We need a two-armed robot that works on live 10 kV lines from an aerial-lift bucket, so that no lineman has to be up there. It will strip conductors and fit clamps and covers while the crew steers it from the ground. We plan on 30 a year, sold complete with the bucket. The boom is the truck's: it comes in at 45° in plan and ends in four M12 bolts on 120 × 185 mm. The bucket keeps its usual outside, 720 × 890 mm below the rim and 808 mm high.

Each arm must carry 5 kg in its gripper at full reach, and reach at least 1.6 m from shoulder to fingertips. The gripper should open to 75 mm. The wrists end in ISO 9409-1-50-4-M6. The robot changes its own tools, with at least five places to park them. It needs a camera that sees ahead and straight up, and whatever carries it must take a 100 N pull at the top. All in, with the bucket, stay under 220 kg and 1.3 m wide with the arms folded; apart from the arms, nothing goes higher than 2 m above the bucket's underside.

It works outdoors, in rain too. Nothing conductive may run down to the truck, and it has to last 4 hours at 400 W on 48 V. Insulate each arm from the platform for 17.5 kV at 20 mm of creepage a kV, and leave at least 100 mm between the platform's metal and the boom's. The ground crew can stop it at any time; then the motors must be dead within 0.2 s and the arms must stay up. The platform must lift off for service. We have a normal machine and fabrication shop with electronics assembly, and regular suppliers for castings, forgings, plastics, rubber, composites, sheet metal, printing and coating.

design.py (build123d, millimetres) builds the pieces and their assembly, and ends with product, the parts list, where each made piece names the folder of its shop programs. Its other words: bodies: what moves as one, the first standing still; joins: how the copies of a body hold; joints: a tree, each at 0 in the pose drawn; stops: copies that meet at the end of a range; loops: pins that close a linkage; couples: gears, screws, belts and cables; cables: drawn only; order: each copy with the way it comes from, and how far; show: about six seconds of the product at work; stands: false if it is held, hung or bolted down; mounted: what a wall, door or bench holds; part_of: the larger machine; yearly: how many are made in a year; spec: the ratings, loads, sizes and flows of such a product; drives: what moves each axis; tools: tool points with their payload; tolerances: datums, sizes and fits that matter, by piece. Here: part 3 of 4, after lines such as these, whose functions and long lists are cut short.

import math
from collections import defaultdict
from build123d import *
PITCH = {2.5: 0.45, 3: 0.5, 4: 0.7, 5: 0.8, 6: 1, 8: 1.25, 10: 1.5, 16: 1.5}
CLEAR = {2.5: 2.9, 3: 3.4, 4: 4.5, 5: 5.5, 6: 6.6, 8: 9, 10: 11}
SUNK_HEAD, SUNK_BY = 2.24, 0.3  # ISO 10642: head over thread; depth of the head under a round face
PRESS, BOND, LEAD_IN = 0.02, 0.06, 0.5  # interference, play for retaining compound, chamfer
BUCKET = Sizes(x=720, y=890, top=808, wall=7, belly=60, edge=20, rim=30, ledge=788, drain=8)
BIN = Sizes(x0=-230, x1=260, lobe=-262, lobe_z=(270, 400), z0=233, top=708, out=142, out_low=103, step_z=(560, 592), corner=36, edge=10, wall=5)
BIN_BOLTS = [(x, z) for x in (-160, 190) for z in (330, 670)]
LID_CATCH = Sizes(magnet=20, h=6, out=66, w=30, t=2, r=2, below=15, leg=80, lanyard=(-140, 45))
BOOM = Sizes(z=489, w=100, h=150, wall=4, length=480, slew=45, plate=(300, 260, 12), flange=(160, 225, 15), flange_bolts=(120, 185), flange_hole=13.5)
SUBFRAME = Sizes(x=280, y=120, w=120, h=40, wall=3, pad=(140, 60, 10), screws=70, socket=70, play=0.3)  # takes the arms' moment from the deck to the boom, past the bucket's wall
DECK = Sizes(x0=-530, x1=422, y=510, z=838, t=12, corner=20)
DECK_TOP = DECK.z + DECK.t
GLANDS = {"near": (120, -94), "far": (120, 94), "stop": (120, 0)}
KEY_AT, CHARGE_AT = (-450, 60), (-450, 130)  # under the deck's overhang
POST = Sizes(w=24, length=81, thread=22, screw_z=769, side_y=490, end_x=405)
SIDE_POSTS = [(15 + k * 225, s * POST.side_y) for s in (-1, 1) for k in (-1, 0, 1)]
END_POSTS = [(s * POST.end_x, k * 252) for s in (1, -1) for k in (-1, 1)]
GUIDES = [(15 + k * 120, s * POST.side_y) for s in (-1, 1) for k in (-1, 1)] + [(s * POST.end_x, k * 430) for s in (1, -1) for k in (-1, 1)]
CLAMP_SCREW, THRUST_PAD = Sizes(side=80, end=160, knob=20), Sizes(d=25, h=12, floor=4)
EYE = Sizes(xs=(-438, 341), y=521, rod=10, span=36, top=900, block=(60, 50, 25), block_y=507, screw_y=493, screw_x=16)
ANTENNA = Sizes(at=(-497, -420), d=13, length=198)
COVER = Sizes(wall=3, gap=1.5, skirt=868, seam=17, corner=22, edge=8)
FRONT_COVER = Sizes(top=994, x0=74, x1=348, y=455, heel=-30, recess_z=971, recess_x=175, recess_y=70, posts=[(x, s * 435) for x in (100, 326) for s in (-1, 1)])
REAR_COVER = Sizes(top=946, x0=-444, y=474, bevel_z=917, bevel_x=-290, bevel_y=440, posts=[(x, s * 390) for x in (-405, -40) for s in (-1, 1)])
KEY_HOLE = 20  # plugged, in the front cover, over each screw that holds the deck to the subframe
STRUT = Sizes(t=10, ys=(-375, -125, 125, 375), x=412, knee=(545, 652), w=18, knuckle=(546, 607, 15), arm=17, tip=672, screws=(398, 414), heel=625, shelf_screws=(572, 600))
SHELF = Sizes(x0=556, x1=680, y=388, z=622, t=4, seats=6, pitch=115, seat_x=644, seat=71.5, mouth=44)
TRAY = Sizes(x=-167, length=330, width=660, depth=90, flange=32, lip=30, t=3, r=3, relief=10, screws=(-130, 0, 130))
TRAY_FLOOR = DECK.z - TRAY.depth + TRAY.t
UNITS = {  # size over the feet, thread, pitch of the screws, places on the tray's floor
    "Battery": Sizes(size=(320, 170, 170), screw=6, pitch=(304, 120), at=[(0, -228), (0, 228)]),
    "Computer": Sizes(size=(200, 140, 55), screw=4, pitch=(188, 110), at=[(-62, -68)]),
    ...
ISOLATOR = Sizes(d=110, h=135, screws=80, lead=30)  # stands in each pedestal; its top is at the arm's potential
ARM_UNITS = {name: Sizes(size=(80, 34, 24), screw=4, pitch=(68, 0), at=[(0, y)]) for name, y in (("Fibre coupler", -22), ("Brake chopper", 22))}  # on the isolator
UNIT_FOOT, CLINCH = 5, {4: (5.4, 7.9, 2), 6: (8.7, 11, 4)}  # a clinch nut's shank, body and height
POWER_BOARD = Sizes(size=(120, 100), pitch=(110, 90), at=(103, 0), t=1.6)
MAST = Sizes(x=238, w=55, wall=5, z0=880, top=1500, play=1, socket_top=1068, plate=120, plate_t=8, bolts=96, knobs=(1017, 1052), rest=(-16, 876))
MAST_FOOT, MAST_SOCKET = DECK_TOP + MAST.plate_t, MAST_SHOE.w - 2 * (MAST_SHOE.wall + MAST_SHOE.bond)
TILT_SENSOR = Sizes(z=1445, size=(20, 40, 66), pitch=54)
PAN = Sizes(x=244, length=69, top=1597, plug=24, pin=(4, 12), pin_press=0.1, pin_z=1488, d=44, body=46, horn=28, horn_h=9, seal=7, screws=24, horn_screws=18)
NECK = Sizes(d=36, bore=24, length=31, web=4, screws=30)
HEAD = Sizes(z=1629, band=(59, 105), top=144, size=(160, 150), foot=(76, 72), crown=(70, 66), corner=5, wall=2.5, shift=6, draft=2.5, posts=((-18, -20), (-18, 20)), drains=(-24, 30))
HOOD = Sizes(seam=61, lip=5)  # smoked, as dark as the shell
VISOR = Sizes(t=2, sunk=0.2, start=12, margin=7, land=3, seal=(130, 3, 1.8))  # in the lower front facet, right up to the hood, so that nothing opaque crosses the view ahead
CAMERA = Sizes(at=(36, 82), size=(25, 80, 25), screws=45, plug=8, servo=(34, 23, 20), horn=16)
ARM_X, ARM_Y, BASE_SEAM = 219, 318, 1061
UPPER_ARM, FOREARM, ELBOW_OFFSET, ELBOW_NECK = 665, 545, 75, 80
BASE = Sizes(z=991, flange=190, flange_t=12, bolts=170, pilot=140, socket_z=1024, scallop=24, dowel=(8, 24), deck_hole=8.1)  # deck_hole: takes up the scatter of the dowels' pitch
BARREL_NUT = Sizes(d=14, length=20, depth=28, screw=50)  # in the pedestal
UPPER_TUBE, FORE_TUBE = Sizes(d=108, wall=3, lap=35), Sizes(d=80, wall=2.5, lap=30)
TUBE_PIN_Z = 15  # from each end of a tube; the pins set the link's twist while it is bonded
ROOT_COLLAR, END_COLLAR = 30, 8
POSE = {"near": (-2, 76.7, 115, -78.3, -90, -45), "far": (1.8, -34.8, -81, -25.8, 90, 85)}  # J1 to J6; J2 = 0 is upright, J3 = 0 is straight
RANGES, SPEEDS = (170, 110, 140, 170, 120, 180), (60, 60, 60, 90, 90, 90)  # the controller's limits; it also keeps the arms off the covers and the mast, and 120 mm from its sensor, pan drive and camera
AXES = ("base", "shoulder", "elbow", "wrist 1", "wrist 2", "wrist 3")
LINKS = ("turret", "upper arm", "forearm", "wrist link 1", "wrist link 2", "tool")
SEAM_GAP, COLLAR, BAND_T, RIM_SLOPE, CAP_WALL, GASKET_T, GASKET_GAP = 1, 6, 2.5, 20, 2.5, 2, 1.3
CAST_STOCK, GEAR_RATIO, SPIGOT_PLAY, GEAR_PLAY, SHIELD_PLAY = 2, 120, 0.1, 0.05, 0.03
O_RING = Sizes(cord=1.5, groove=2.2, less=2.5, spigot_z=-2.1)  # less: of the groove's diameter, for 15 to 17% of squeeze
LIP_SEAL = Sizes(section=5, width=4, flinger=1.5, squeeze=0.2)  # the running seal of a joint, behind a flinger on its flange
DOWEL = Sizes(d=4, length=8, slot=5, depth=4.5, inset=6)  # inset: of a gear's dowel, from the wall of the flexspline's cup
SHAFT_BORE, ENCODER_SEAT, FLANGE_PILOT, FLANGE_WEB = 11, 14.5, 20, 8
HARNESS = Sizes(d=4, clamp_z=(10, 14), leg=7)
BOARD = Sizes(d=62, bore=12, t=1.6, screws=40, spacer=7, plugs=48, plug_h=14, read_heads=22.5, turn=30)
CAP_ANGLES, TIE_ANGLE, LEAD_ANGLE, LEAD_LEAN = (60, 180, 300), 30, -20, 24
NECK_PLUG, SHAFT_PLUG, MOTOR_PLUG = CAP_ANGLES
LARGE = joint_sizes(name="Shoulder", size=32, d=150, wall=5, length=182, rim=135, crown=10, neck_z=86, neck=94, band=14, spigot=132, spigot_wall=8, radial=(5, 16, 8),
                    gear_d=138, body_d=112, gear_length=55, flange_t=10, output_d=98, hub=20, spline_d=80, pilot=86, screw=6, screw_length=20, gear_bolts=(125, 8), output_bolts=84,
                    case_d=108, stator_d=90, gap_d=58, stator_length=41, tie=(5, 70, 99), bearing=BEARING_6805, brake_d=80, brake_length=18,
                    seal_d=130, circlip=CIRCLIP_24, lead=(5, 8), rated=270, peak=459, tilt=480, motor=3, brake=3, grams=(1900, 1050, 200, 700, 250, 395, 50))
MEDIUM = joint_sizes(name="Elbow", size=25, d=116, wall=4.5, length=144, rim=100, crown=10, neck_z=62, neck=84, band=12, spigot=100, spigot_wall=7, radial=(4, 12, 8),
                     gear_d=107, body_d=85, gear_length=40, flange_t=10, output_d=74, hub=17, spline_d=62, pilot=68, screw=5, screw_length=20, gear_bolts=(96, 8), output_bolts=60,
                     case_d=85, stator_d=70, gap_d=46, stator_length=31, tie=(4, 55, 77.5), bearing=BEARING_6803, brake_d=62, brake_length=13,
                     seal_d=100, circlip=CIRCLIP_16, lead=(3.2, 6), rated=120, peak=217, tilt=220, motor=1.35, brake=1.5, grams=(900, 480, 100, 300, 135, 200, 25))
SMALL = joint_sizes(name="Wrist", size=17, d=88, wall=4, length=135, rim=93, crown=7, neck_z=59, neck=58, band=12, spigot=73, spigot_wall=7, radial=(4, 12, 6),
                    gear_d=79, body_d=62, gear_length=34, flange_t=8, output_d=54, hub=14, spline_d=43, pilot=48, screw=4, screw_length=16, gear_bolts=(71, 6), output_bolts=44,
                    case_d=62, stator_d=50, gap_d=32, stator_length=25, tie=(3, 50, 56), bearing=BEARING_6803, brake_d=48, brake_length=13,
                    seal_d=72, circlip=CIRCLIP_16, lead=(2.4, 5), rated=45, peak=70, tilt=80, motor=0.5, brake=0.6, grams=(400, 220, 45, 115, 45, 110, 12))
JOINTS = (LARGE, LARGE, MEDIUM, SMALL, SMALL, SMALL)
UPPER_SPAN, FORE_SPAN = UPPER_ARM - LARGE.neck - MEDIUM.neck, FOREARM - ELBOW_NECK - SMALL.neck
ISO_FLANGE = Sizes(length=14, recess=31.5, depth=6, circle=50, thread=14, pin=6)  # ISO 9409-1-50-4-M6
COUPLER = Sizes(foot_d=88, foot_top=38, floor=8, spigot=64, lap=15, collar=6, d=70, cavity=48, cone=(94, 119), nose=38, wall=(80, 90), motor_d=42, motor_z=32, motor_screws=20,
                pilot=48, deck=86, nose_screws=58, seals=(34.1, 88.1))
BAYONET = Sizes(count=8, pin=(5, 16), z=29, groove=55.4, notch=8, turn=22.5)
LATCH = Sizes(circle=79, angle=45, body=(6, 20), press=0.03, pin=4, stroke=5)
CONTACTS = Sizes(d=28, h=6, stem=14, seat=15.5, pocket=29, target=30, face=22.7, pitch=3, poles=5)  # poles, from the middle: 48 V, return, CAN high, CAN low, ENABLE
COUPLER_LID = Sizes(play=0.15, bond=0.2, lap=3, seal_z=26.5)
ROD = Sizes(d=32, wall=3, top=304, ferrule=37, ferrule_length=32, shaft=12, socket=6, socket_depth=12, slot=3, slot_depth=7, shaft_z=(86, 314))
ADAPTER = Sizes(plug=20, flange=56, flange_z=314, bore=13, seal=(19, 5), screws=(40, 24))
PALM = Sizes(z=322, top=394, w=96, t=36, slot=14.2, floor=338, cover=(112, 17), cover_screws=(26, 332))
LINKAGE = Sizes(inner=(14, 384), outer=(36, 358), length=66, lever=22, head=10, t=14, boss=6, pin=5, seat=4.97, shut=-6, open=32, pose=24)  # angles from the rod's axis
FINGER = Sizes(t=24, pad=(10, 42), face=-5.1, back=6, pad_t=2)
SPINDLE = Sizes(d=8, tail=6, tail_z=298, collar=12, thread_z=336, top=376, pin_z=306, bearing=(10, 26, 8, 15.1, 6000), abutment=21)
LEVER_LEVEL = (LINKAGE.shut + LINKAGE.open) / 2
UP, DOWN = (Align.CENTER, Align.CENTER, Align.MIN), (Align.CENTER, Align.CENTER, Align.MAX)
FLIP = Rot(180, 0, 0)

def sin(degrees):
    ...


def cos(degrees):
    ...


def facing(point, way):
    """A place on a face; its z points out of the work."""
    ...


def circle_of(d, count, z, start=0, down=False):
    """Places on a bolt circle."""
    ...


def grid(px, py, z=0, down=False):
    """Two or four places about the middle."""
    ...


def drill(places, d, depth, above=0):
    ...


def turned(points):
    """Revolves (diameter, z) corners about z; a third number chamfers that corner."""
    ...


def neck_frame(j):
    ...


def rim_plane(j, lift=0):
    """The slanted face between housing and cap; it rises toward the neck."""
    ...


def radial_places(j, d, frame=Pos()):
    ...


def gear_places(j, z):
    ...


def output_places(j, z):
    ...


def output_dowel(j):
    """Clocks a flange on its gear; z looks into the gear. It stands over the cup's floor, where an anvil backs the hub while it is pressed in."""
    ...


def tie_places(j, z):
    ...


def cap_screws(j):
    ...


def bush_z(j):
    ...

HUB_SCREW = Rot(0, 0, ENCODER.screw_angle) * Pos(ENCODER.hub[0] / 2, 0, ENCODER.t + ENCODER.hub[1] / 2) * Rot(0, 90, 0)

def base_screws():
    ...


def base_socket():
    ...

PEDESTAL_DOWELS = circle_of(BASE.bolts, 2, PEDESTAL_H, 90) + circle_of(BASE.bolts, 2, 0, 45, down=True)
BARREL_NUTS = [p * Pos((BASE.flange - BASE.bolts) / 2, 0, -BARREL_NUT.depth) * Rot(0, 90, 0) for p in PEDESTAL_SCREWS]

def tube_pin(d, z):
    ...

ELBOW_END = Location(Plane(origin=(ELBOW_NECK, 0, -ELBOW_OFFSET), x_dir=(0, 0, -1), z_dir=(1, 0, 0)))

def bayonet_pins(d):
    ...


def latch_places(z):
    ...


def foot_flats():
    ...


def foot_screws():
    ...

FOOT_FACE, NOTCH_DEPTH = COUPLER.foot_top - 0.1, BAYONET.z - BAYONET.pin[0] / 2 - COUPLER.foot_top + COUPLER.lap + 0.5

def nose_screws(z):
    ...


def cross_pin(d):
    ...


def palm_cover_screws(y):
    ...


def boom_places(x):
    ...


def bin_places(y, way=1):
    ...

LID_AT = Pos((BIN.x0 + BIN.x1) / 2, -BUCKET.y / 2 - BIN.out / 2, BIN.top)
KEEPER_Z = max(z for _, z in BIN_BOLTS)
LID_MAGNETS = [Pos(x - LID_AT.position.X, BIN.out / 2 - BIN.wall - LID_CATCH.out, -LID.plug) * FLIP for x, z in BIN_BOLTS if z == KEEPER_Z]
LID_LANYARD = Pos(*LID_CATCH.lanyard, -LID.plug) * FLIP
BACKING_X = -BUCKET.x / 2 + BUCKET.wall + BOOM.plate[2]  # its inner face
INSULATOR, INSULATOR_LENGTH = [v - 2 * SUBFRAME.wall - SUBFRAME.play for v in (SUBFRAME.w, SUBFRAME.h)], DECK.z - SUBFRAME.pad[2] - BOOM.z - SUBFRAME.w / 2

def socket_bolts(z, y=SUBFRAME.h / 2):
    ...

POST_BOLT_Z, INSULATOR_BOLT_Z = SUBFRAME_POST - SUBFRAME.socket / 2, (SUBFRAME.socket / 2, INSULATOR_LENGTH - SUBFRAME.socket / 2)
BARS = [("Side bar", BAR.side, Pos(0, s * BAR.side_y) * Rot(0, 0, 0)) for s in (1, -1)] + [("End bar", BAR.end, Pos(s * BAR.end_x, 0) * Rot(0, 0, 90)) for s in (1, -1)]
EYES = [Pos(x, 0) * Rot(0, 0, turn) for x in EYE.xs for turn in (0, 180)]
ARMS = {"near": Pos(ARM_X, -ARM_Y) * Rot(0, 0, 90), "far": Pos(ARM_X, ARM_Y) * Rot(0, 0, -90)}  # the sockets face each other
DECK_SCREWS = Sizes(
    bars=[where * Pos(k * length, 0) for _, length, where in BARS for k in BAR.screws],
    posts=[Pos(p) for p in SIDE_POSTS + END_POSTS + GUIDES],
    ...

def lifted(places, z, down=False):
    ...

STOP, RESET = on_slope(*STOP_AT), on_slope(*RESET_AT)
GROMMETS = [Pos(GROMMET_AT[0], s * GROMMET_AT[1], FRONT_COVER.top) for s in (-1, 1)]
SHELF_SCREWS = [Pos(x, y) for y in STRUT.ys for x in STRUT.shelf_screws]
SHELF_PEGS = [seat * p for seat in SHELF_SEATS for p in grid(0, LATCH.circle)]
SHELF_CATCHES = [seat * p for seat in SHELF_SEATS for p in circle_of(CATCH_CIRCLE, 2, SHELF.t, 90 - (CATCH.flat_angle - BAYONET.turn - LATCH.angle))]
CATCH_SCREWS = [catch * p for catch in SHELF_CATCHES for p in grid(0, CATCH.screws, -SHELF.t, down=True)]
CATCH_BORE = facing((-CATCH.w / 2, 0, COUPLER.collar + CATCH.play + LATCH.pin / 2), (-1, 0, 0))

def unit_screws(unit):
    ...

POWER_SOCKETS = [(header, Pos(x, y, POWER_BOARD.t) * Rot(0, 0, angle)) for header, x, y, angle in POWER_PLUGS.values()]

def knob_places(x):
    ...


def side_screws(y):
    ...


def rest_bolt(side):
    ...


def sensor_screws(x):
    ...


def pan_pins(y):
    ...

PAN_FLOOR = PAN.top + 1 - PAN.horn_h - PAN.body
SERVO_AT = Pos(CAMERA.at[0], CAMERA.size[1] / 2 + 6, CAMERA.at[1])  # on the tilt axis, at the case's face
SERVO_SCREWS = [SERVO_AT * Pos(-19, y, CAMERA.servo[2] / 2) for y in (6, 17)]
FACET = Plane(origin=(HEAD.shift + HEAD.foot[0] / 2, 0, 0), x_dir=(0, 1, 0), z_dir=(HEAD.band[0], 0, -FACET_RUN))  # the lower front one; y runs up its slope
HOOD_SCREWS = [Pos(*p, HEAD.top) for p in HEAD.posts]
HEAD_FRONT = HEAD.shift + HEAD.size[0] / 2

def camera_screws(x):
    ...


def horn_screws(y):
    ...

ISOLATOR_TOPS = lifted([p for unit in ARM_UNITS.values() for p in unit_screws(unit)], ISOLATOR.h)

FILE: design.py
def make_thrust_pad():
    p = THRUST_PAD
    with BuildPart() as part:
        turned([(0, 0), (p.d, 0, LEAD_IN), (p.d, p.floor), (16, p.floor + 2), (16, p.h), (10, p.h), (10, p.floor), (0, p.floor)])
    return part.part


def make_blanking_plug():
    d, under = KEY_HOLE, -COVER.wall
    with BuildPart() as part:
        turned([(0, under - 2), (d + 2.5, under - 2, 1), (d + 2.5, under), (d, under), (d, 0), (d + 4, 0), (d + 4, 1.5, 1), (0, 1.5)])
    return part.part


def make_set_screw(d, length):
    with BuildPart() as part:
        turned([(0, 0), (d, 0), (d, -length, d / 10), (0, -length)])
        with BuildSketch():
            RegularPolygon(d / 4, 6, major_radius=False)
        extrude(amount=-0.39 * length, mode=Mode.SUBTRACT)
    return part.part


def make_clinch_nut(d):
    shank, body, height = CLINCH[d]
    with BuildPart() as part:
        turned([(d, -0.9), (shank, -0.9), (shank, 0), (body, 0), (body, height), (d, height)])
    return part.part


def make_gland():
    with BuildPart() as part:
        turned([(8, -8), (16, -8), (16, 0), (19, 0), (19, 3.5), (15, 3.5), (15, 5.5), (21, 5.5), (21, 25, 3), (8, 25)])
    return part.part


def make_panel_fitting(key):
    """A key switch or a capped socket with an M16 neck; z = 0 is the panel's outer face."""
    with BuildPart() as part:
        turned([(0, -DECK.t - 14), (14, -DECK.t - 14), (14, -DECK.t), (16, -DECK.t), (16, 0), (22, 0), (22, 4 if key else 16, 1), (0, 4 if key else 16)])
        if key:
            Box(2, 18, 24, align=UP)
    return part.part


def make_tilt_sensor():
    x, y, z = TILT_SENSOR.size
    with BuildPart() as part:
        with Locations((-MAST.w / 2 - x / 2, 0, TILT_SENSOR.z)):
            Box(x, y, z)
        chamfer(part.faces().sort_by(Axis.X)[0].edges(), 3)
        drill(sensor_screws(-MAST.w / 2 - 4), CLEAR[4], 4)
        drill(sensor_screws(-MAST.w / 2 - 4), 8, 0, above=x)
    return part.part


# ================================================================ where each copy stands, and what holds it
places, bodies = defaultdict(list), defaultdict(list, frame=[])
joins, joints, couples, loops, stops, drives, tools, cables, order = ([] for _ in range(9))
X, Y, Z = Vector(1, 0, 0), Vector(0, 1, 0), Vector(0, 0, 1)


def put(piece, where=Pos(), body="frame"):
    places[piece].append(where)
    bodies[body].append(name := f"{piece}-{len(places[piece])}")
    return name


def point(frame, *xyz):
    return [round(v, 4) for v in (frame * Pos(*xyz)).position]


def way(frame, direction=Z):
    return [round(v, 6) for v in (frame * Pos(direction)).position - frame.position]


def step(what, frame, direction, travel):
    return {"put": [what] if isinstance(what, str) else what, "from": way(frame, Vector(direction)), "travel": travel}


def fasten(piece, frames, body="frame", travel=35):
    """Puts screws, nuts or washers in, each along its own axis."""
    by_way = defaultdict(list)
    for frame in frames:
        by_way[tuple(round(v, 4) + 0 for v in way(frame))].append((put(piece, frame, body), frame))
    return [step([name for name, _ in some], some[0][1], Z, travel) for some in by_way.values()]


def group(name, steps, frame, direction, travel):
    return [{"group": name, "steps": steps}, step("@" + name, frame, direction, travel)]


def within(frame, some, lift=0):
    return [frame * p * Pos(0, 0, lift) for p in some]


def hinge(name, on, moves, frame, direction=Z, **more):
    joints.append({"name": name, "type": "hinge", "on": on, "moves": moves, "at": point(frame, 0, 0, 0), "axis": way(frame, Vector(direction)), **more})


def run(body, frame, *stations):
    """Points of a cable, each with its direction."""
    return [[body, point(frame, *p), way(frame, Vector(d).normalized())] for p, d in stations]


def cable(d, through, finish="black rubber"):
    cables.append({"d": d, "finish": finish, "through": through})


def backward(through):
    return [[body, p, [-v for v in d]] for body, p, d in through[::-1]]


def polar(r, angle, z):
    return Vector(r * cos(angle), r * sin(angle), z)


def arch(a, b, r=12):
    """Up from a, over with bends of radius r, and down onto b."""
    across, top = Vector(b.X - a.X, b.Y - a.Y, 0), max(a.Z, b.Z) + r
    along = [r, across.length - r] if across.length > 2 * r + 2 else [across.length / 2]
    return [(a, Z), *((Vector(a.X, a.Y, top) + across.normalized() * s, across) for s in along), (b, -Z)]


def screw_name(d, length):
    return f"Cap screw M{d}x{length}"


# ---------------------------------------------------------------- one joint
def plug_top(j, angle):
    return polar(BOARD.plugs / 2, angle, j.board_z + BOARD.t + BOARD.plug_h)


def through_shaft(j, frame, body, out_body):
    """The harness from its plug, down the cable tube and out of the flange."""
    top = plug_top(j, SHAFT_PLUG)
    return run(body, frame, *arch(top, Vector(0, 0, top.Z))) + run(out_body, frame, ((0, 0, j.board_z - 30), -Z), ((0, 0, -j.band), -Z))


def through_neck(j, frame, body):
    """The harness from its plug, down beside the motor and out along the neck."""
    top, side = plug_top(j, NECK_PLUG), (j.case_d + j.room_d) / 4
    return run(body, frame, *arch(top, Vector(side, 0, top.Z)), ((side, 0, j.neck_z + 12), -Z), ((side + 12, 0, j.neck_z), X))


def wire_motor(j, frame, body):
    """The stator's lead through the notches of shield and brake, and the brake's lead, to the board."""
    top, lean, start = plug_top(j, MOTOR_PLUG), polar(sin(LEAD_LEAN) / cos(LEAD_LEAN), LEAD_ANGLE, 1), polar(j.lead_r, LEAD_ANGLE, j.stator_z + j.stator_length)
    riser, side, angle, z = max(j.case_d / 2, BOARD.d / 2 + 5), (j.case_d + j.room_d) / 4 + 1, LEAD_ANGLE - 15, j.shield_z + 7
    cable(j.lead[0], run(body, frame, (start, lean), (start + lean * (z - start.Z), lean), *arch(polar(riser, LEAD_ANGLE, top.Z - 8), top, max(8, 3 * j.lead[0]))), "red rubber")
    cable(1.5, run(body, frame, (polar(j.brake_d / 2, angle, z), polar(1, angle, 0)), (polar(side, angle, z + 8), Z), *arch(polar(side, angle, top.Z), top, 8)), "blue rubber")


def seal_spigot(j, neck, body):
    return {"put": [put(f"{j.name} spigot seal", neck * Pos(0, 0, O_RING.spigot_z), body)], "in_place": "opened"}


def fit_joint(name, j, frame, out, body, out_body, last):
    """A whole joint, built aside: its housing at frame on body, its output at out on out_body. Gives its steps, those of its cap, and its motor, housing and flange."""
    n, rotor, (bore, _, width, _, series) = j.name, name + " rotor", j.bearing
    housing, case, shield, stator = (put(f"{n} {piece}", frame, body) for piece in ("housing", "motor case", "end shield", "stator"))
    shaft, magnets, generator, disc = (put(f"{n} {piece}", frame, rotor) for piece in ("rotor shaft", "rotor", "wave generator", "brake disc"))
    circlip, bush = put(f"{n} circlip", frame * Pos(0, 0, j.hubs[0][0] - j.circlip[1]), rotor), put("Tube bush", frame * Pos(0, 0, bush_z(j)), rotor)
    spline, brake = put(f"{n} circular spline", frame, body), put(f"{n} brake", frame, body)
    flexspline, tube, flange = put(f"{n} flexspline", out, out_body), put(f"{n} cable tube", out, out_body), put("Tool flange" if last else f"{n} output flange", out, out_body)
    dowel = put("Pin 4x8", out * output_dowel(j) * Pos(0, 0, -DOWEL.length / 2), out_body)
    front, rear = ([put(f"Bearing {series} inner ring", frame * Pos(0, 0, z), rotor), put(f"Bearing {series} outer ring", frame * Pos(0, 0, z), body)] for z in (j.gear_z, j.case_z - 2))
    spring, hub = put(f"{n} wave spring", frame * Pos(0, 0, j.case_z - 2 + width), body), frame * Pos(0, 0, j.hub_z)
    motor_ring, output_ring = put("Motor encoder ring", frame * Pos(0, 0, j.brake_z + 0.5), rotor), put("Output encoder ring", hub, out_body)
    seal, board = put(f"{n} seal", frame * Pos(0, 0, COLLAR - LIP_SEAL.width), body), put("Tool driver board" if last else "Driver board", frame * Pos(0, 0, j.board_z) * Rot(0, 0, BOARD.turn), body)
    clamp = put("Harness clamp", frame * Pos(0, 0, j.board_z + BOARD.t), body)
    plugs = [put(piece, frame * Rot(0, 0, a) * Pos(BOARD.plugs / 2, 0, j.board_z + BOARD.t), body) for piece, a in (("Bus connector", NECK_PLUG), ("Tool connector" if last else "Bus connector", SHAFT_PLUG), ("Motor connector", MOTOR_PLUG))]
    gasket, cap = put(f"{n} cap gasket", frame * Location(rim_plane(j)), body), put(f"{n} cap", frame, body)
    # glue is retaining compound; the rear bearing is bonded while the wave spring preloads the pair; dowels are m6 in H7 holes
    joins.extend([[stator, case, "glue"], [magnets, shaft, "glue"], [motor_ring, shaft, "glue"], [tube, flange, "press"], [rear[1], shield, "glue"], [seal, housing, "press"],
                  [dowel, flexspline, "press"], *([part, shaft, "press"] for part in (front[0], rear[0], generator, disc, bush)), *([plug, board, "solder"] for plug in plugs)])
    screw, posts = screw_name(j.screw, j.screw_length), within(frame, circle_of(BOARD.screws, 3, j.brake_z))
    spindle = [{"put": [shaft]}, step(bush, frame, Z, 10), step(magnets, frame, Z, 90), step(front, frame, -Z, 35), step(rear, frame, Z, 45)]
    gear = [{"put": [flexspline, spline]}, step(dowel, frame, -Z, 15)]  # pressed on an anvil in the empty cup, so that the crossed rollers take no force
    cartridge = [{"put": [case]}, step(stator, frame, Z, 50), *group(name + " spindle", spindle, frame, Z, 80), step(spring, frame, Z, 35), step(shield, frame, Z, 40),
                 step([brake, disc], frame, Z, 30), step(generator, frame, -Z, 20), {"put": [circlip], "in_place": "opened"}, *group(name + " gear", gear, frame, -Z, 25),
                 *fasten(screw_name(*j.tie[:2]), within(frame, tie_places(j, j.shield_z + 3)), body, 90), step(motor_ring, frame, Z, 15)]
    output = [{"put": [flange]}, step(tube, frame, Z, 20), *([] if last else [seal_spigot(j, out, out_body)])]
    steps = [{"put": [housing]}, *group(name + " cartridge", cartridge, frame, -Z, j.brake_z + 15), *fasten(screw, within(frame, gear_places(j, j.flange_z)), body, 45), step(seal, frame, -Z, 10),
             *group(name + " output", output, frame, -Z, j.board_z + 20), *fasten(screw, within(out, output_places(j, COLLAR - FLANGE_WEB)), out_body, 45),
             *fasten("Spacer M3x7", posts, body, 60), *group(name + " board", [{"put": [board]}, step(plugs, frame, Z, 20)], frame, Z, 60),
             *group(name + " encoder", [{"put": [output_ring]}, *fasten("Set screw M3x4", [hub * HUB_SCREW], out_body, 10)], frame, Z, 60), step(clamp, frame, Z, 60),
             *fasten(screw_name(3, 20), within(Pos(), posts[:2], BOARD.spacer + BOARD.t + HARNESS.clamp_z[1]), body, 60), *fasten(screw_name(3, 6), within(Pos(), posts[2:], BOARD.spacer + BOARD.t), body, 60)]
    closing = [step(gasket, frame, Z, 70), step(cap, frame, Z, 80), *fasten(screw_name(3, 12), within(frame, cap_screws(j)), body, 95)]
    hinge(rotor, body, rotor, frame * Pos(0, 0, j.stator_z), -Z if j is LARGE else Z)  # in the first two joints it is the housing that turns
    couples.append({"follows": rotor, "drive": name, "ratio": -GEAR_RATIO, "between": [generator, flexspline], "unit": True})
    wire_motor(j, frame, body)
    return steps, closing, [stator, magnets], housing, flange


def stretch_band(j, neck, body, on):
    joins.append([band := put(f"{j.name} band", neck, body), on, "press"])  # it holds by its stretch
    return {"put": [band], "in_place": "opened"}


def close_seam(j, neck, body, on):
    """Radial screws through a neck, and the band over them."""
    screws = fasten(f"Countersunk screw M{j.radial[0]}x{j.radial[1]}", within(neck, radial_places(j, j.seat_d), -SUNK_BY), body, 25)
    return [*screws, stretch_band(j, neck, body, on)]


def fit_link(name, neck, body, ends, sizes, tube, tube_size, collar, span):
    """A tube with its two bonded and pinned ends, from one neck toward the next."""
    far = neck * Pos(0, 0, span) * FLIP
    root, end, pipe = put(ends[0], neck, body), put(ends[1], far, body), put(tube, neck * Pos(0, 0, collar), body)
    pins = [put("Pin 4x8", neck * tube_pin(tube_size.d - 2 * DOWEL.length, z), body) for z in (collar + TUBE_PIN_Z, span - END_COLLAR - TUBE_PIN_Z)]
    joins.extend([[root, pipe, "glue"], [end, pipe, "glue"], *([pin, pipe, "press"] for pin in pins)])
    return group(name, [{"put": [root]}, step(pipe, neck, Z, 45), step(end, neck, Z, 45), step(pins, neck, -X, 15), seal_spigot(sizes[0], neck, body), seal_spigot(sizes[1], far, body)], neck, Z, 30)


# ---------------------------------------------------------------- the tool
def lever_height(angle):
    return LINKAGE.outer[1] + LINKAGE.lever * sin(angle - LEVER_LEVEL)


def fit_tool(side, t, body):
    """Coupler, rod and gripper; t stands on the last seam and looks along the rod."""
    k, spindle, slide = LINKAGE, f"{side} spindle", f"{side} crosshead"
    foot, shell, nose, motor, rod, ferrule, adapter, palm = (put(piece, t, body) for piece in ("Coupler foot", "Coupler shell", "Coupler nose", "Grip motor", "Insulating rod", "Ferrule", "Rod adapter", "Palm"))
    lid = put("Coupler lid", t, body)
    motor_shaft, shaft, screw = (put(piece, t, spindle) for piece in ("Grip motor shaft", "Insulating shaft", "Lead screw"))
    bearing = [put("Bearing 6000 inner ring", t * Pos(0, 0, PALM.z + 2), spindle), put("Bearing 6000 outer ring", t * Pos(0, 0, PALM.z + 2), body)]
    floor, lip, target = t * Pos(0, 0, CONTACTS.seat), put("Spindle seal", t * Pos(0, 0, PALM.z - ADAPTER.seal[1]), body), put("Contact target", t * Pos(0, 0, COUPLER.motor_z), body)
    block, lugs, seats = put("Contact block", floor, body), within(t, bayonet_pins(COUPLER.foot_d), -BAYONET.pin[1]), within(t, latch_places(FOOT_FACE))
    lug_steps, latches = fasten("Pin 5x16", lugs, body, 20), [put("Latch body", p, body) for p in seats]
    plungers = [put("Latch pin", p * Pos(0, 0, -2 * LATCH.stroke), body) for p in seats]
    o_rings = [{"put": [put(name, t * Pos(0, 0, z), body)], "in_place": "opened"} for name, z in zip(("Coupler seal", "Nose seal", "Lid seal"), (*COUPLER.seals, COUPLER_LID.seal_z))]
    pin, dowel = put("Pin 2x12", t * cross_pin(-ROD.shaft), spindle), put("Pin 6x12", t * Pos(ISO_FLANGE.circle / 2, 0, ISO_FLANGE.length - 7), body)
    nut = put("Crosshead", t * Pos(0, 0, lever_height(k.pose)), slide)
    # The rod is bonded with epoxy in a jig that clocks the palm to the collar's latch holes
    joins.extend([[rod, nose, "glue"], [ferrule, rod, "glue"], [adapter, rod, "glue"], [bearing[0], screw, "press"], [lip, adapter, "press"], [block, foot, "glue"], [target, motor, "solder"],
                  *([latch, foot, "press"] for latch in latches), *([lug, foot, "press"] for some in lug_steps for lug in some["put"])])
    joins.extend([[lid, target, "glue"], [lid, motor, "glue"]])  # epoxy fills the seam round the target to the brim
    joins.append([pin, screw, "press"])  # a light drive fit; the adapter's bore keeps the pin in
    travel = [round(lever_height(a) - lever_height(k.pose), 2) for a in (k.shut, k.open)]
    lead = -PITCH[SPINDLE.d] / 360
    hinge(f"{side} grip", body, spindle, t * Pos(0, 0, PALM.z + 4), range=sorted(round(v / lead) for v in travel))
    joints.append({"name": slide, "type": "slide", "on": body, "moves": slide, "at": point(t, 0, 0, lever_height(k.pose)), "axis": way(t), "range": [travel[0] - 0.01, travel[1] + 0.01]})
    couples.append({"follows": slide, "drive": f"{side} grip", "ratio": lead, "between": [nut, screw]})
    drives.append({"joint": f"{side} grip", "by": [motor, motor_shaft], "rated": 1, "peak": 1.5, "speed": 1860, "brake": False})  # the screw is greased, and locks itself; 160 N a finger
    fingers, pads = [], []
    for number, half in enumerate((t, t * Rot(0, 0, 180)), 1):
        drive, guide, finger = (f"{side} {part} {number}" for part in ("drive link", "guide link", "finger"))
        outer, inner = (half * Location(Plane.XZ) * Pos(p) for p in (k.outer, k.inner))
        knee, knuckle = (p * Pos(k.length * sin(k.pose), k.length * cos(k.pose)) for p in (outer, inner))
        links = put("Drive link", outer * Rot(0, 0, -k.pose), drive), put("Guide link", inner * Rot(0, 0, -k.pose), guide)
        jaw, pad = put("Finger", knuckle, finger), put("Finger pad", knuckle * Pos(FINGER.face, sum(FINGER.pad) / 2) * Rot(0, -90, 0), finger)
        roots = [put("Pin 5x36", p * Pos(0, 0, -PALM.t / 2), body) for p in (outer, inner)]
        pins = [put("Pin 5x24", p * Pos(0, 0, -FINGER.t / 2), finger) for p in (knee, knuckle)]
        joins.extend([[pad, jaw, "glue"], *([p, palm, "press"] for p in roots), *([p, jaw, "press"] for p in pins)])  # 0.03 tight
        swing = [k.pose - k.open - 1, k.pose - k.shut + 1]
        hinge(drive, body, drive, outer, range=swing)
        hinge(guide, body, guide, inner, range=swing)
        hinge(finger, drive, finger, knee, range=[-swing[1], -swing[0]])
        loops.append({"between": [guide, finger], "at": point(knuckle, 0, 0, 0), "axis": way(knuckle)})
        loops.append({"type": "slot", "between": [slide, drive], "at": point(outer * Rot(0, 0, LEVER_LEVEL - k.pose), -k.lever, 0, 0), "axis": way(outer), "along": way(half, X)})
        fingers += [step(links[0], half, X, 60), step(links[1], t, Z, 30), step(roots, outer, Z, 45), *group(finger, [{"put": [jaw]}, step(pad, half, -X, 10)], t, Z, 50), step(pins, outer, Z, 35)]
        fingers += [step(put("Palm cover", half, body), half, -Y, 20), *fasten(screw_name(3, 12), within(half, palm_cover_screws(-PALM.t / 2 - 3)), body)]
        pads.append(pad)
    stops.append({"joint": slide, "at": travel[0], "between": pads})
    tools.append({"on": palm, "at": point(t, 0, 0, k.inner[1] + k.length + 15), "payload_kg": 5})
    drive_line = [{"put": [screw]}, step(bearing, t, Z, 60), step(shaft, t, -Z, 25), step(pin, t, X, 20)]
    gripper = [{"put": [palm]}, *group(f"{side} drive line", drive_line, t, -Z, 65), step(nut, t, Z, 50), *fingers,
               *group(f"{side} adapter", [{"put": [adapter]}, step(lip, t, Z, 10)], t, -Z, 250), *fasten(screw_name(4, 16), within(t, grid(*ADAPTER.screws, ADAPTER.flange_z, down=True)), body, 250)]
    cartridge = [{"put": [motor, motor_shaft]}, step(target, t, -Z, 15), step(lid, t, -Z, 20), o_rings[2]]
    lance = [{"put": [shell]}, o_rings[0], *group(f"{side} grip motor", cartridge, t, -Z, 80), *fasten(screw_name(3, 12), within(t, circle_of(COUPLER.motor_screws, 4, COUPLER.deck)), body, 50),
             *group(f"{side} nose", [{"put": [nose]}, o_rings[1]], t, Z, 20), *fasten(screw_name(4, 12), within(t, nose_screws(COUPLER.cone[0])), body, 45),
             step(rod, t, Z, 40), step(ferrule, t, Z, 40), *group(f"{side} gripper", gripper, t, Z, 250)]
    changer = [{"put": [foot]}, *lug_steps, *(step(list(pair), t, Z, 25) for pair in zip(latches, plungers)), step(block, t, Z, 25), *fasten("Breather", [t * foot_flats()[1]], body, 15)]
    built, coupling = group(f"{side} lance", lance, t, Z, COUPLER.lap + 5)
    coupling |= {"turn": {"at": point(t, 0, 0, 0), "axis": way(t), "angle": BAYONET.turn}, "aside": {plunger: way(t, -Z * LATCH.stroke) for plunger in plungers}}
    return dowel, [step(dowel, t, Z, 20), *group(f"{side} changer", changer, t, Z, 20), *fasten("Countersunk screw M6x20", within(t, foot_screws(), -SUNK_BY), body, 45), built, coupling]

# ---------------------------------------------------------------- one arm
def fit_arm(side):
    q, base = POSE[side], ARMS[side] * Pos(0, 0, BASE_SEAM)
    link = ["frame"] + [f"{side} {name}" for name in LINKS]
    to_housing = [neck_frame(j).inverse() for j in JOINTS]
    f1 = base * Rot(0, 0, q[0])
    f2 = f1 * neck_frame(LARGE) * Rot(0, 0, q[1])
    upper = f2 * neck_frame(LARGE)
    f3 = upper * Pos(0, 0, UPPER_SPAN) * FLIP * to_housing[2]
    bend = f3 * Rot(0, 0, 180 + q[2])
    fore = bend * ELBOW_END
    f4 = fore * Pos(0, 0, FORE_SPAN) * FLIP * to_housing[3]
    f5 = f4 * Rot(0, 0, q[3]) * to_housing[4]
    f6 = f5 * Rot(0, 0, q[4]) * to_housing[5]
    tool = f6 * Rot(0, 0, q[5]) * FLIP
    frames = (f1, f2, f3, f4, f5, f6)
    outs = (base, f1 * neck_frame(LARGE), bend, f5 * neck_frame(SMALL), f6 * neck_frame(SMALL), tool * FLIP)
    on = [(link[1], link[0]), (link[2], link[1])] + [(link[k], link[k + 1]) for k in range(2, 6)]  # the body of each housing, and of its output
    built, caps, housings = [], [], []
    for k, j in enumerate(JOINTS):
        name = f"{side} {AXES[k]}"
        hinge(name, link[k], link[k + 1], frames[k], range=[round(s * RANGES[k] - q[k], 1) for s in (-1, 1)])
        steps, closing, motor, housing, flange = fit_joint(name, j, frames[k], outs[k], *on[k], last=k == 5)
        drives.append({"joint": name, "by": motor, "rated": j.rated, "peak": j.peak, "speed": SPEEDS[k], "brake": True})
        # A cap goes on once the harness through its neck is plugged in; the shoulder's harnesses both lead outward, so it is closed on the bench
        built.append(group(name + " joint", steps + closing * (k == 1), frames[k], Z if k < 2 else -X, 30))
        caps.append(closing)
        housings.append(housing)
    foot, connector, elbow = put("Arm base", base), put("Arm connector", base * base_socket()), put("Elbow bend", bend, link[3])
    steps = [step(foot, base, Z, 30), *fasten(screw_name(8, BARREL_NUT.screw), within(base, base_screws()), travel=70), step(connector, base, X, 15),
             *built[0], *close_seam(LARGE, base, link[0], foot), *built[1], *close_seam(LARGE, outs[1], link[1], housings[0]), *caps[0],
             *fit_link(f"{side} upper tube", upper, link[2], ("Upper tube root", "Upper tube end"), (LARGE, MEDIUM), "Upper tube", UPPER_TUBE, ROOT_COLLAR, UPPER_SPAN), *close_seam(LARGE, upper, link[2], housings[1]),
             *built[2], *close_seam(MEDIUM, f3 * neck_frame(MEDIUM), link[2], housings[2]), *caps[2], step(elbow, bend, -Z, 30), *close_seam(MEDIUM, bend, link[3], elbow),
             *fit_link(f"{side} forearm tube", fore, link[3], ("Forearm tube end",) * 2, (SMALL, SMALL), "Forearm tube", FORE_TUBE, END_COLLAR, FORE_SPAN), *close_seam(SMALL, fore, link[3], elbow)]
    for k in (3, 4, 5):
        steps += [*built[k], *close_seam(SMALL, frames[k] * neck_frame(SMALL), link[k], housings[k]), *caps[k]]
    dowel, tool_steps = fit_tool(side, tool, link[6])
    joins.append([dowel, flange, "press"])  # m6 in the standard's H7 hole, under the coupler
    steps += [stretch_band(SMALL, outs[5], link[6], flange), *tool_steps]
    shaft = [through_shaft(j, frames[k], *on[k]) for k, j in enumerate(JOINTS)]
    neck = [through_neck(j, frames[k], on[k][0]) for k, j in enumerate(JOINTS)]
    level, turn, deck = BASE.socket_z - BASE_SEAM, ELBOW_OFFSET - 40, DECK_TOP + ISOLATOR.h - BASE_SEAM
    coupler, chopper = (Vector(*unit.at[0], deck + unit.size[2]) for unit in ARM_UNITS.values())
    cable(HARNESS.d, shaft[0] + run("frame", base, (coupler, -Z)))
    cable(4, run("frame", base, ((LARGE.d / 2 - 10, 0, level), -X), (coupler + X * 22, -Z)), "orange rubber")
    cable(4, run("frame", base, *arch(coupler - X * 18, chopper - X * 18)))
    cable(4, run("frame", base, ((-46, 0, deck), Z), *arch(Vector(-46, 0, chopper.Z), chopper + X * 10)), "red rubber")
    cable(HARNESS.d, neck[0] + backward(shaft[1])[1:])
    cable(HARNESS.d, neck[1] + backward(neck[2]))
    cable(HARNESS.d, shaft[2] + run(link[3], bend, ((0, 0, -turn), -Z), ((40, 0, -ELBOW_OFFSET), X)) + backward(neck[3]))
    cable(HARNESS.d, shaft[3][:-1] + backward(neck[4]))
    cable(HARNESS.d, shaft[4][:-1] + backward(neck[5]))
    cable(HARNESS.d, shaft[5] + run(link[6], tool, ((0, 0, CONTACTS.seat - 4), Z)))
    return steps


# ---------------------------------------------------------------- bucket, bin and boom bracket
def fit_subframe(backing):
    """Two beams from the backing plate, with fillet welds all round; on each an insulator, bonded and bolted, carries a pad under the deck."""
    s, frame, tops = SUBFRAME, [{"put": [backing]}], []
    for k, y in enumerate((-s.y, s.y), 1):
        corner = (s.x, y, BOOM.z)
        foot = Pos(corner) * Pos(0, 0, s.w / 2)
        beam, post = put("Subframe beam", Location(Plane(corner, x_dir=Z, z_dir=-X))), put("Subframe post", Location(Plane(corner, x_dir=-X, z_dir=Z)))
        bar, socket, pad = put("Post insulator", foot), put("Subframe socket", foot * Pos(0, 0, INSULATOR_LENGTH - s.socket)), put("Subframe pad", foot * Pos(0, 0, INSULATOR_LENGTH))
        joins.extend([[beam, backing, "weld"], [post, beam, "weld"], [pad, socket, "weld"], [bar, post, "glue"], [bar, socket, "glue"]])
        frame += [step(beam, Pos(), X, 20), step(post, Pos(), Z, 130)]
        heads, nuts = ([foot * p for z in INSULATOR_BOLT_Z for p in socket_bolts(z, side * s.h / 2)] for side in (1, -1))
        tops += [step(bar, Pos(), Z, 80), *group(f"subframe pad {k}", [{"put": [socket]}, step(pad, Pos(), Z, 20)], Pos(), Z, 80),
                 *fasten(screw_name(8, 55), heads, travel=65), *fasten("Lock nut M8", nuts, travel=20)]
    return [{"group": "subframe", "steps": frame + tops}, {"put": ["@subframe"], "path": [[1, 0, 0], [0, 0, 500]]}]


def fit_bin():
    side, here, c = -BUCKET.y / 2, Pos(), LID_CATCH
    side_bin, lid, inner = put("Side bin"), put("Bin lid", LID_AT), side - BIN.wall
    keepers = [put("Lid keeper", Location(Plane((x, inner, z), x_dir=X, z_dir=-Y))) for x, z in BIN_BOLTS if z == KEEPER_Z]
    magnets = [put("Lid magnet", p) for p in within(LID_AT, LID_MAGNETS)]
    joins.extend([[lid, side_bin, "rests"], *([magnet, keeper, "magnet"] for magnet, keeper in zip(magnets, keepers))])
    nuts = [facing((x, inner - c.t * (z == KEEPER_Z), z), -Y) for x, z in BIN_BOLTS]
    lower, upper = (fasten("Washer M8", some, travel=travel) + fasten("Lock nut M8", within(here, some, 1.6), travel=travel) for some, travel in ((nuts[::2], 25), (nuts[1::2], c.leg + 5)))
    top = [{"put": [lid]}, step(magnets, here, -Z, 15), *fasten("Tapping screw 2.9x13", within(LID_AT, LID_MAGNETS, 3)), *fasten("Tapping screw 2.9x9.5", [LID_AT * LID_LANYARD])]
    eye, nut = (LID_AT * LID_LANYARD).position, nuts[1].position
    cable(1.5, run("frame", here, (eye, -Z), ((eye.X + 10, eye.Y - 10, nut.Z - 110), -Z), (((eye.X + nut.X) / 2, eye.Y - 10, nut.Z - 135), -X), ((nut.X, nut.Y - 12, nut.Z - 100), Z), (nut - (0, 4, 7), Z)), "stainless steel")  # the lid's lanyard
    return [step(side_bin, here, -Y, 60), *fasten("Washer M8", bin_places(side + BUCKET.wall)), *fasten(screw_name(8, 30), bin_places(side + BUCKET.wall + 1.6), travel=45),
            *lower, step(keepers, here, -Y, 25), *upper, *group("bin lid", top, here, Z, 30)]


def fit_bucket():
    rear, here = -BUCKET.x / 2, Pos()
    upright = lambda x: Location(Plane(origin=(x, 0, BOOM.z), x_dir=(0, -1, 0), z_dir=(-1, 0, 0)))
    boom = upright(rear - BOOM.plate[2]) * Rot(0, BOOM.slew, 0)
    bucket, base, stub, flange = put("Bucket"), put("Boom plate", upright(rear)), put("Boom stub", boom), put("Boom flange", boom * Pos(0, 0, BOOM.length))
    joins.extend([[stub, base, "weld"], [flange, stub, "weld"]])  # fillet welds all round
    return [{"put": [bucket]}, *fit_subframe(put("Backing plate", upright(BACKING_X))), *fasten("Wall sleeve", boom_places(rear + BUCKET.wall), travel=15),
            *group("boom bracket", [{"put": [base]}, step(stub, boom, Z, 20), step(flange, boom, Z, 20)], here, -X, 30),
            *fasten(screw_name(10, 30), boom_places(rear - BOOM.plate[2]), travel=40), *fit_bin()]


# ---------------------------------------------------------------- deck
FLOOR = Pos(TRAY.x, 0, TRAY_FLOOR)
POWER_AT = FLOOR * Pos(*POWER_BOARD.at, BOARD.spacer)


def unit_top(name, x, y, copy=0):
    return (FLOOR * Pos(UNITS[name].at[copy]) * Pos(x, y, UNITS[name].size[2])).position


def fit_tray():
    tray = put("Tray", FLOOR * Pos(0, 0, -TRAY.t))
    nuts = [put(f"Clinch nut M{unit.screw}", p) for unit in UNITS.values() for p in lifted(within(FLOOR, unit_screws(unit)), -TRAY.t, down=True)]
    joins.extend([nut, tray, "press"] for nut in nuts)
    return [{"put": [tray]}, step(nuts, Pos(), -Z, 10)]


def fit_electrics():
    """All of it goes in from above, through the hatch."""
    here, steps, up = Pos(), [], 230
    for name, unit in UNITS.items():
        steps += [step([put(name, FLOOR * Pos(p)) for p in unit.at], here, Z, up), *fasten(screw_name(unit.screw, 12), within(FLOOR, unit_screws(unit), UNIT_FOOT), travel=up)]
    corners, board = within(POWER_AT, grid(*POWER_BOARD.pitch)), put("Power board", POWER_AT)
    plugs = [put(header, POWER_AT * p) for header, p in POWER_SOCKETS]
    joins.extend([plug, board, "solder"] for plug in plugs)
    return [*steps, *fasten("Spacer M3x7", lifted(corners, -BOARD.spacer), travel=up), *group("power board", [{"put": [board]}, step(plugs, here, Z, 20)], here, Z, up),
            *fasten(screw_name(3, 6), lifted(corners, POWER_BOARD.t), travel=up)]


def fit_pedestals():
    """Each isolator with its two units, and the pedestal round it."""
    steps, fillings, length = [], [], BASE.dowel[1]
    for side, where in ARMS.items():
        foot = where * Pos(0, 0, DECK_TOP)
        top, pedestal, sheds = foot * Pos(0, 0, ISOLATOR.h), put("Insulating pedestal", foot), put("Pedestal sheds", foot)
        converter, filling = put("Isolating converter", foot), put("Pedestal filling", foot)
        supply = [{"put": [converter]}, step([put(name, top * Pos(unit.at[0])) for name, unit in ARM_UNITS.items()], foot, Z, 15),
                  *fasten(screw_name(4, 12), within(foot, ISOLATOR_TOPS, UNIT_FOOT))]
        dowels = fasten("Pin 8x24", within(foot, PEDESTAL_DOWELS, BASE.flange_t - length))
        joins.extend([pin, pedestal, "press"] for some in dowels for pin in some["put"])  # m6 in H7
        joins.extend([[filling, pedestal, "glue"], [filling, converter, "glue"]])  # soft polyurethane, poured free of bubbles on roughened, dry faces; the deck is waxed, so that it lets go
        fillings.append(filling)
        joins.append([sheds, pedestal, "glue"])  # polyurethane on primer, over the whole face; a bead of it also seals the arm's base to the pedestal
        tube = [{"put": [pedestal]}, *dowels, *fasten("Barrel nut M8", within(foot, BARREL_NUTS), travel=25), step(sheds, foot, Z, 160)]
        steps += [*group(f"{side} isolator", supply, foot, Z, 20), *group(f"{side} pedestal", tube, foot, Z, 190)]
    return [*steps, *fasten(screw_name(5, 20), lifted(DECK_SCREWS.isolators, DECK.z, down=True)), *fasten(screw_name(8, BARREL_NUT.screw), lifted(DECK_SCREWS.pedestals, DECK.z, down=True), travel=65),
            step(fillings, Pos(), Z, 150)]


def fit_shelf():
    here, at = Pos(), Pos(0, 0, SHELF.z)
    shelf, pegs, catches = put("Tool shelf", at), [put("Pin 4x10", at * p) for p in SHELF_PEGS], []
    joins.extend([peg, shelf, "press"] for peg in pegs)  # m6 in H7
    for k, where in enumerate(within(at, SHELF_CATCHES), 1):
        block, bore = put("Catch block", where), where * CATCH_BORE
        plunger = [put("Catch body", bore), put("Catch pin", bore * Pos(0, 0, -2 * LATCH.stroke))]
        joins.append([plunger[0], block, "press"])  # with retaining compound, as the smallest bodies have no interference
        catches += group(f"catch {k}", [{"put": [block]}, step(plunger, bore, -Z, 30)], here, Z, 15)
    steps = [{"put": [shelf]}, step(pegs, here, Z, 15), *catches, *fasten("Countersunk screw M3x10", within(at, CATCH_SCREWS, -SUNK_BY), travel=15)]
    return [*group("shelf", steps, here, Z, 15), *fasten("Button screw M5x12", lifted(SHELF_SCREWS, SHELF.z + SHELF.t), travel=20)]


def fit_deck():
    s, here, under, mast = DECK_SCREWS, Pos(), Pos(0, 0, DECK.z), Pos(MAST.x, 0)
    posts = [Pos(x, y) * Rot(0, 0, math.copysign(90, y)) for x, y in SIDE_POSTS] + [Pos(x, y) * Rot(0, 0, 180 * (x < 0)) for x, y in END_POSTS]
    steps = [{"put": [deck := put("Deck plate", under)]}, step([put(name, under * where) for name, _, where in BARS], here, -Z, 20),
             step([put("Shelf strut", Pos(0, y + STRUT.t / 2) * Location(Plane.XZ)) for y in STRUT.ys], here, -Z, 20),
             *fasten(screw_name(5, 20), lifted(s.bars + s.struts, DECK_TOP)),
             step([put("Clamp post", under * p) for p in posts] + [put("Guide block", under * Pos(p)) for p in GUIDES], here, -Z, 90)]
    for k, where in enumerate(EYES, 1):
        block, eye = put("Hoist block", under * where), put("Hoist eye", under * where * Pos(0, EYE.y))
        joins.append([eye, block, "weld"])  # plug welds from below
        steps += group(f"hoist eye {k}", [{"put": [block]}, step(eye, here, Z, 35)], where, Y, 50)
    plate, shoe, socket = put("Mast plate", mast * Pos(0, 0, DECK_TOP)), put("Mast shoe", mast), put("Mast socket", mast)
    kerb = put("Hatch kerb", Pos(TRAY.x, 0, DECK_TOP))
    joins.extend([[shoe, plate, "weld"], [socket, shoe, "glue"], [kerb, deck, "glue"]])  # a TIG fillet; epoxy; the strip's own adhesive
    steps += [*fasten("Countersunk screw M8x30", lifted(s.posts, DECK_TOP - SUNK_BY), travel=45), *fasten(screw_name(8, 30), lifted(s.eyes, DECK_TOP), travel=45),
              *fit_pedestals(),
              *group("mast foot", [{"put": [plate]}, step(shoe, here, Z, 20), step(socket, here, Z, 70)], here, Z, 20), *fasten(screw_name(8, 20), lifted(s.mast, MAST_FOOT)),
              *fasten(screw_name(8, 100), [mast * rest_bolt(1)], travel=105), *fasten("Lock nut M8", [mast * rest_bolt(-1)], travel=25),
              step([put(name, Pos(*p, DECK_TOP)) for name, cover in (("Front cover post", FRONT_COVER), ("Rear cover post", REAR_COVER)) for p in cover.posts], here, Z, 20),
              *fasten(screw_name(5, 20), lifted(s.covers, DECK.z, down=True)), step(put("Antenna", Pos(*ANTENNA.at, DECK.z)), here, -Z, 20),
              *fasten("Key switch", [under * Pos(KEY_AT) * FLIP]), *fasten("Charge socket", [under * Pos(CHARGE_AT) * FLIP]), *fasten("Cable gland M16", [Pos(*p, DECK_TOP) for p in GLANDS.values()]),
              step(kerb, here, Z, 15), *group("tray", fit_tray(), here, -Z, 30), *fasten(screw_name(6, 12), lifted(s.tray, DECK.z - TRAY.t, down=True), travel=20),
              *fit_shelf()]
    front = [{"put": [put("Front cover")]}, step([put("Grommet", p) for p in GROMMETS], here, Z, 15)]
    for name, button in (("Reset button", RESET), ("Stop button", STOP)):
        front += [step(put(name, button), button, Z, 40), *fasten(name + " nut", [button * Pos(0, 0, -COVER.wall) * FLIP])]
    tips = [under * p * Pos(BUCKET.y / 2 - POST.side_y if k < len(SIDE_POSTS) else BUCKET.x / 2 - POST.end_x, 0, POST.screw_z - DECK.z) * Rot(0, 90, 0) for k, p in enumerate(posts)]
    pads, tips = [{"put": [put("Thrust pad", p)], "path": [[0, 0, -28], way(p, Z * 180)]} for p in tips], within(here, tips, THRUST_PAD.floor)
    return [*group("deck", steps, here, Z, 280), *pads, *fasten("Side clamp screw", tips[:len(SIDE_POSTS)], travel=65), *fasten("End clamp screw", tips[len(SIDE_POSTS):], travel=65),
            *fit_electrics(), *group("front cover", front, here, Z, 240), *fasten(screw_name(8, 20), lifted(s.subframe, DECK_TOP), travel=180),
            *fasten("Blanking plug", lifted(s.subframe, FRONT_COVER.top), travel=15), step(put("Rear cover"), here, Z, 120),
            *fasten("Button screw M5x12", [Pos(*p, cover.top) for cover in (FRONT_COVER, REAR_COVER) for p in cover.posts])]


# ---------------------------------------------------------------- mast and head
def fit_mast():
    here, mast, pan = Pos(), Pos(MAST.x, 0), Pos(PAN.x, 0, PAN_FLOOR)
    neck, head = pan * Pos(0, 0, PAN.body + PAN.horn_h), Pos(PAN.x, 0, HEAD.z)
    tilt, servo = head * Pos(CAMERA.at[0], 0, CAMERA.at[1]), head * SERVO_AT
    drive, eye = [put("Pan actuator", pan), put("Pan output", pan, "head")], [put("Tilt servo", servo, "head"), put("Tilt horn", servo, "camera")]
    facet, housing, lip = head * Location(FACET.offset(-VISOR.t - VISOR.sunk)), put("Pan housing", mast), put("Pan seal", Pos(PAN.x, 0, PAN.top) * FLIP)
    shell, window = put("Head shell", head, "head"), put("Head window", facet, "head")
    hood, strip = put("Head hood", head, "head"), put("Window seal", head * Pos(HEAD_FRONT - VISOR.seal[1] / 2, 0, HOOD.seam + GASKET_GAP - VISOR.seal[2]), "head")
    joins.extend([[window, shell, "glue"], [strip, hood, "glue"], [lip, housing, "press"]])  # a bead of MS polymer on three sides; the strip's own adhesive
    hinge("head pan", "frame", "head", neck, range=[-180, 180])
    hinge("camera tilt", "head", "camera", servo, Y, range=[-90, 45])  # from straight up
    drives.extend([{"joint": "head pan", "by": drive, "rated": 2, "peak": 4, "speed": 90, "brake": False}, {"joint": "camera tilt", "by": eye, "rated": 0.2, "peak": 0.9, "speed": 90, "brake": False}])
    camera = [{"put": eye}, step(put("Camera cradle", tilt, "camera"), here, -Y, 10), *fasten(screw_name(2.5, 6), within(tilt, horn_screws(CAMERA.size[1] / 2 + 3.2)), "camera", 15),
              step(put("Stereo camera", tilt, "camera"), here, X, 30), *fasten(screw_name(3, 6), within(tilt, camera_screws(-CAMERA.size[0] / 2 - 3)), "camera", 15)]
    top = [{"put": [housing]}, step(drive, here, Z, 65), *fasten(screw_name(3, 12), within(pan, circle_of(PAN.screws, 4, -4, 45, down=True)), travel=95), step(lip, here, Z, 15),
           step(put("Neck", neck, "head"), here, Z, 10), *fasten(screw_name(3, 12), within(neck, circle_of(PAN.horn_screws, 3, NECK.web)), "head", 45),
           step(shell, here, Z, 10), *fasten(screw_name(3, 12), within(head, circle_of(NECK.screws, 3, HEAD.wall, 60)), "head", 160), step(window, facet, Z, 10),
           *group("camera", camera, here, Z, 80), *fasten("Tapping screw 2.9x32", within(head, SERVO_SCREWS), "head"),
           step(put("Hood gasket", head * Pos(0, 0, HOOD.seam), "head"), here, Z, 90), *group("hood", [{"put": [hood]}, step(strip, here, -Z, 10)], here, Z, 90),
           *fasten("Sealing washer", within(head, HOOD_SCREWS), "head", 10), *fasten("Tapping screw 2.9x13", within(head, HOOD_SCREWS, 1), "head", 20)]
    tube, guard, pins = put("Mast tube", mast), put("Mast guard", mast), fasten("Nylon pin 4x12", within(mast, pan_pins(MAST.w / 2), -PAN.pin[1]), travel=20)
    joins.extend([[guard, tube, "glue"], *([pin, seat, "press"] for some in pins for pin in some["put"] for seat in (tube, housing))])  # an elastic bead of MS polymer inside its rim holds the guard; sensor and pan housing are bedded in silicone; the pins are driven through to free the head
    pole = [{"put": [tube]}, step(guard, here, X, 20), step(put("Inclination sensor", mast), here, -X, 20), *fasten("Nylon screw M4x12", within(mast, sensor_screws(-MAST.w / 2 - 4))),
            *group("head", top, here, Z, 40), *pins]

    def feed(y, riser):
        """From the computer, through a drip loop, up into the mast."""
        return run("frame", here, (unit_top("Computer", 60, 55 + y), Z), ((-120, y, DECK.z - 12), X), ((MAST.x - 60, y, DECK.z - 60), X), ((*riser, DECK.z - 13), Z))

    cable(3, feed(0, (PAN.x, 0)) + run("frame", here, ((PAN.x, 0, PAN_FLOOR), Z))
          + run("head", head, ((0, 0, 10), Z), ((-4, 0, CAMERA.at[1] - 20), Z), ((12, 0, CAMERA.at[1]), X)) + run("camera", tilt, ((-CAMERA.size[0] / 2, 0, 0), X)))
    for k in (-3, 3):  # the tilt servo's two leads, one on each side of the camera's cable
        cable(1.5, feed(k, (PAN.x, k)) + run("frame", here, ((PAN.x, k, PAN_FLOOR), Z))
              + run("head", head, ((0, k, 10), Z), ((-8, k, CAMERA.at[1] - 30), Z), ((-8, 30, CAMERA.at[1] - k / 2), Y), ((CAMERA.at[0] - 24, 55, CAMERA.at[1] - k / 2), X)))
    for y, end in ((-6, ((MAST.x - MAST.w / 2, 0, TILT_SENSOR.z), -X)), (6, ((PAN.x - 4, 0, PAN_FLOOR), Z))):
        cable(3, feed(y, (MAST.x - 3, y)) + run("frame", here, ((MAST.x - 3, y, TILT_SENSOR.z - 40), Z), end))
    return [*group("mast", pole, here, Z, 210), *fasten("Mast knob", within(mast, knob_places(MAST.w / 2)), travel=20), *fasten("Nylon set screw M8x8", within(mast, side_screws(MAST.w / 2 + 8)), travel=10)]
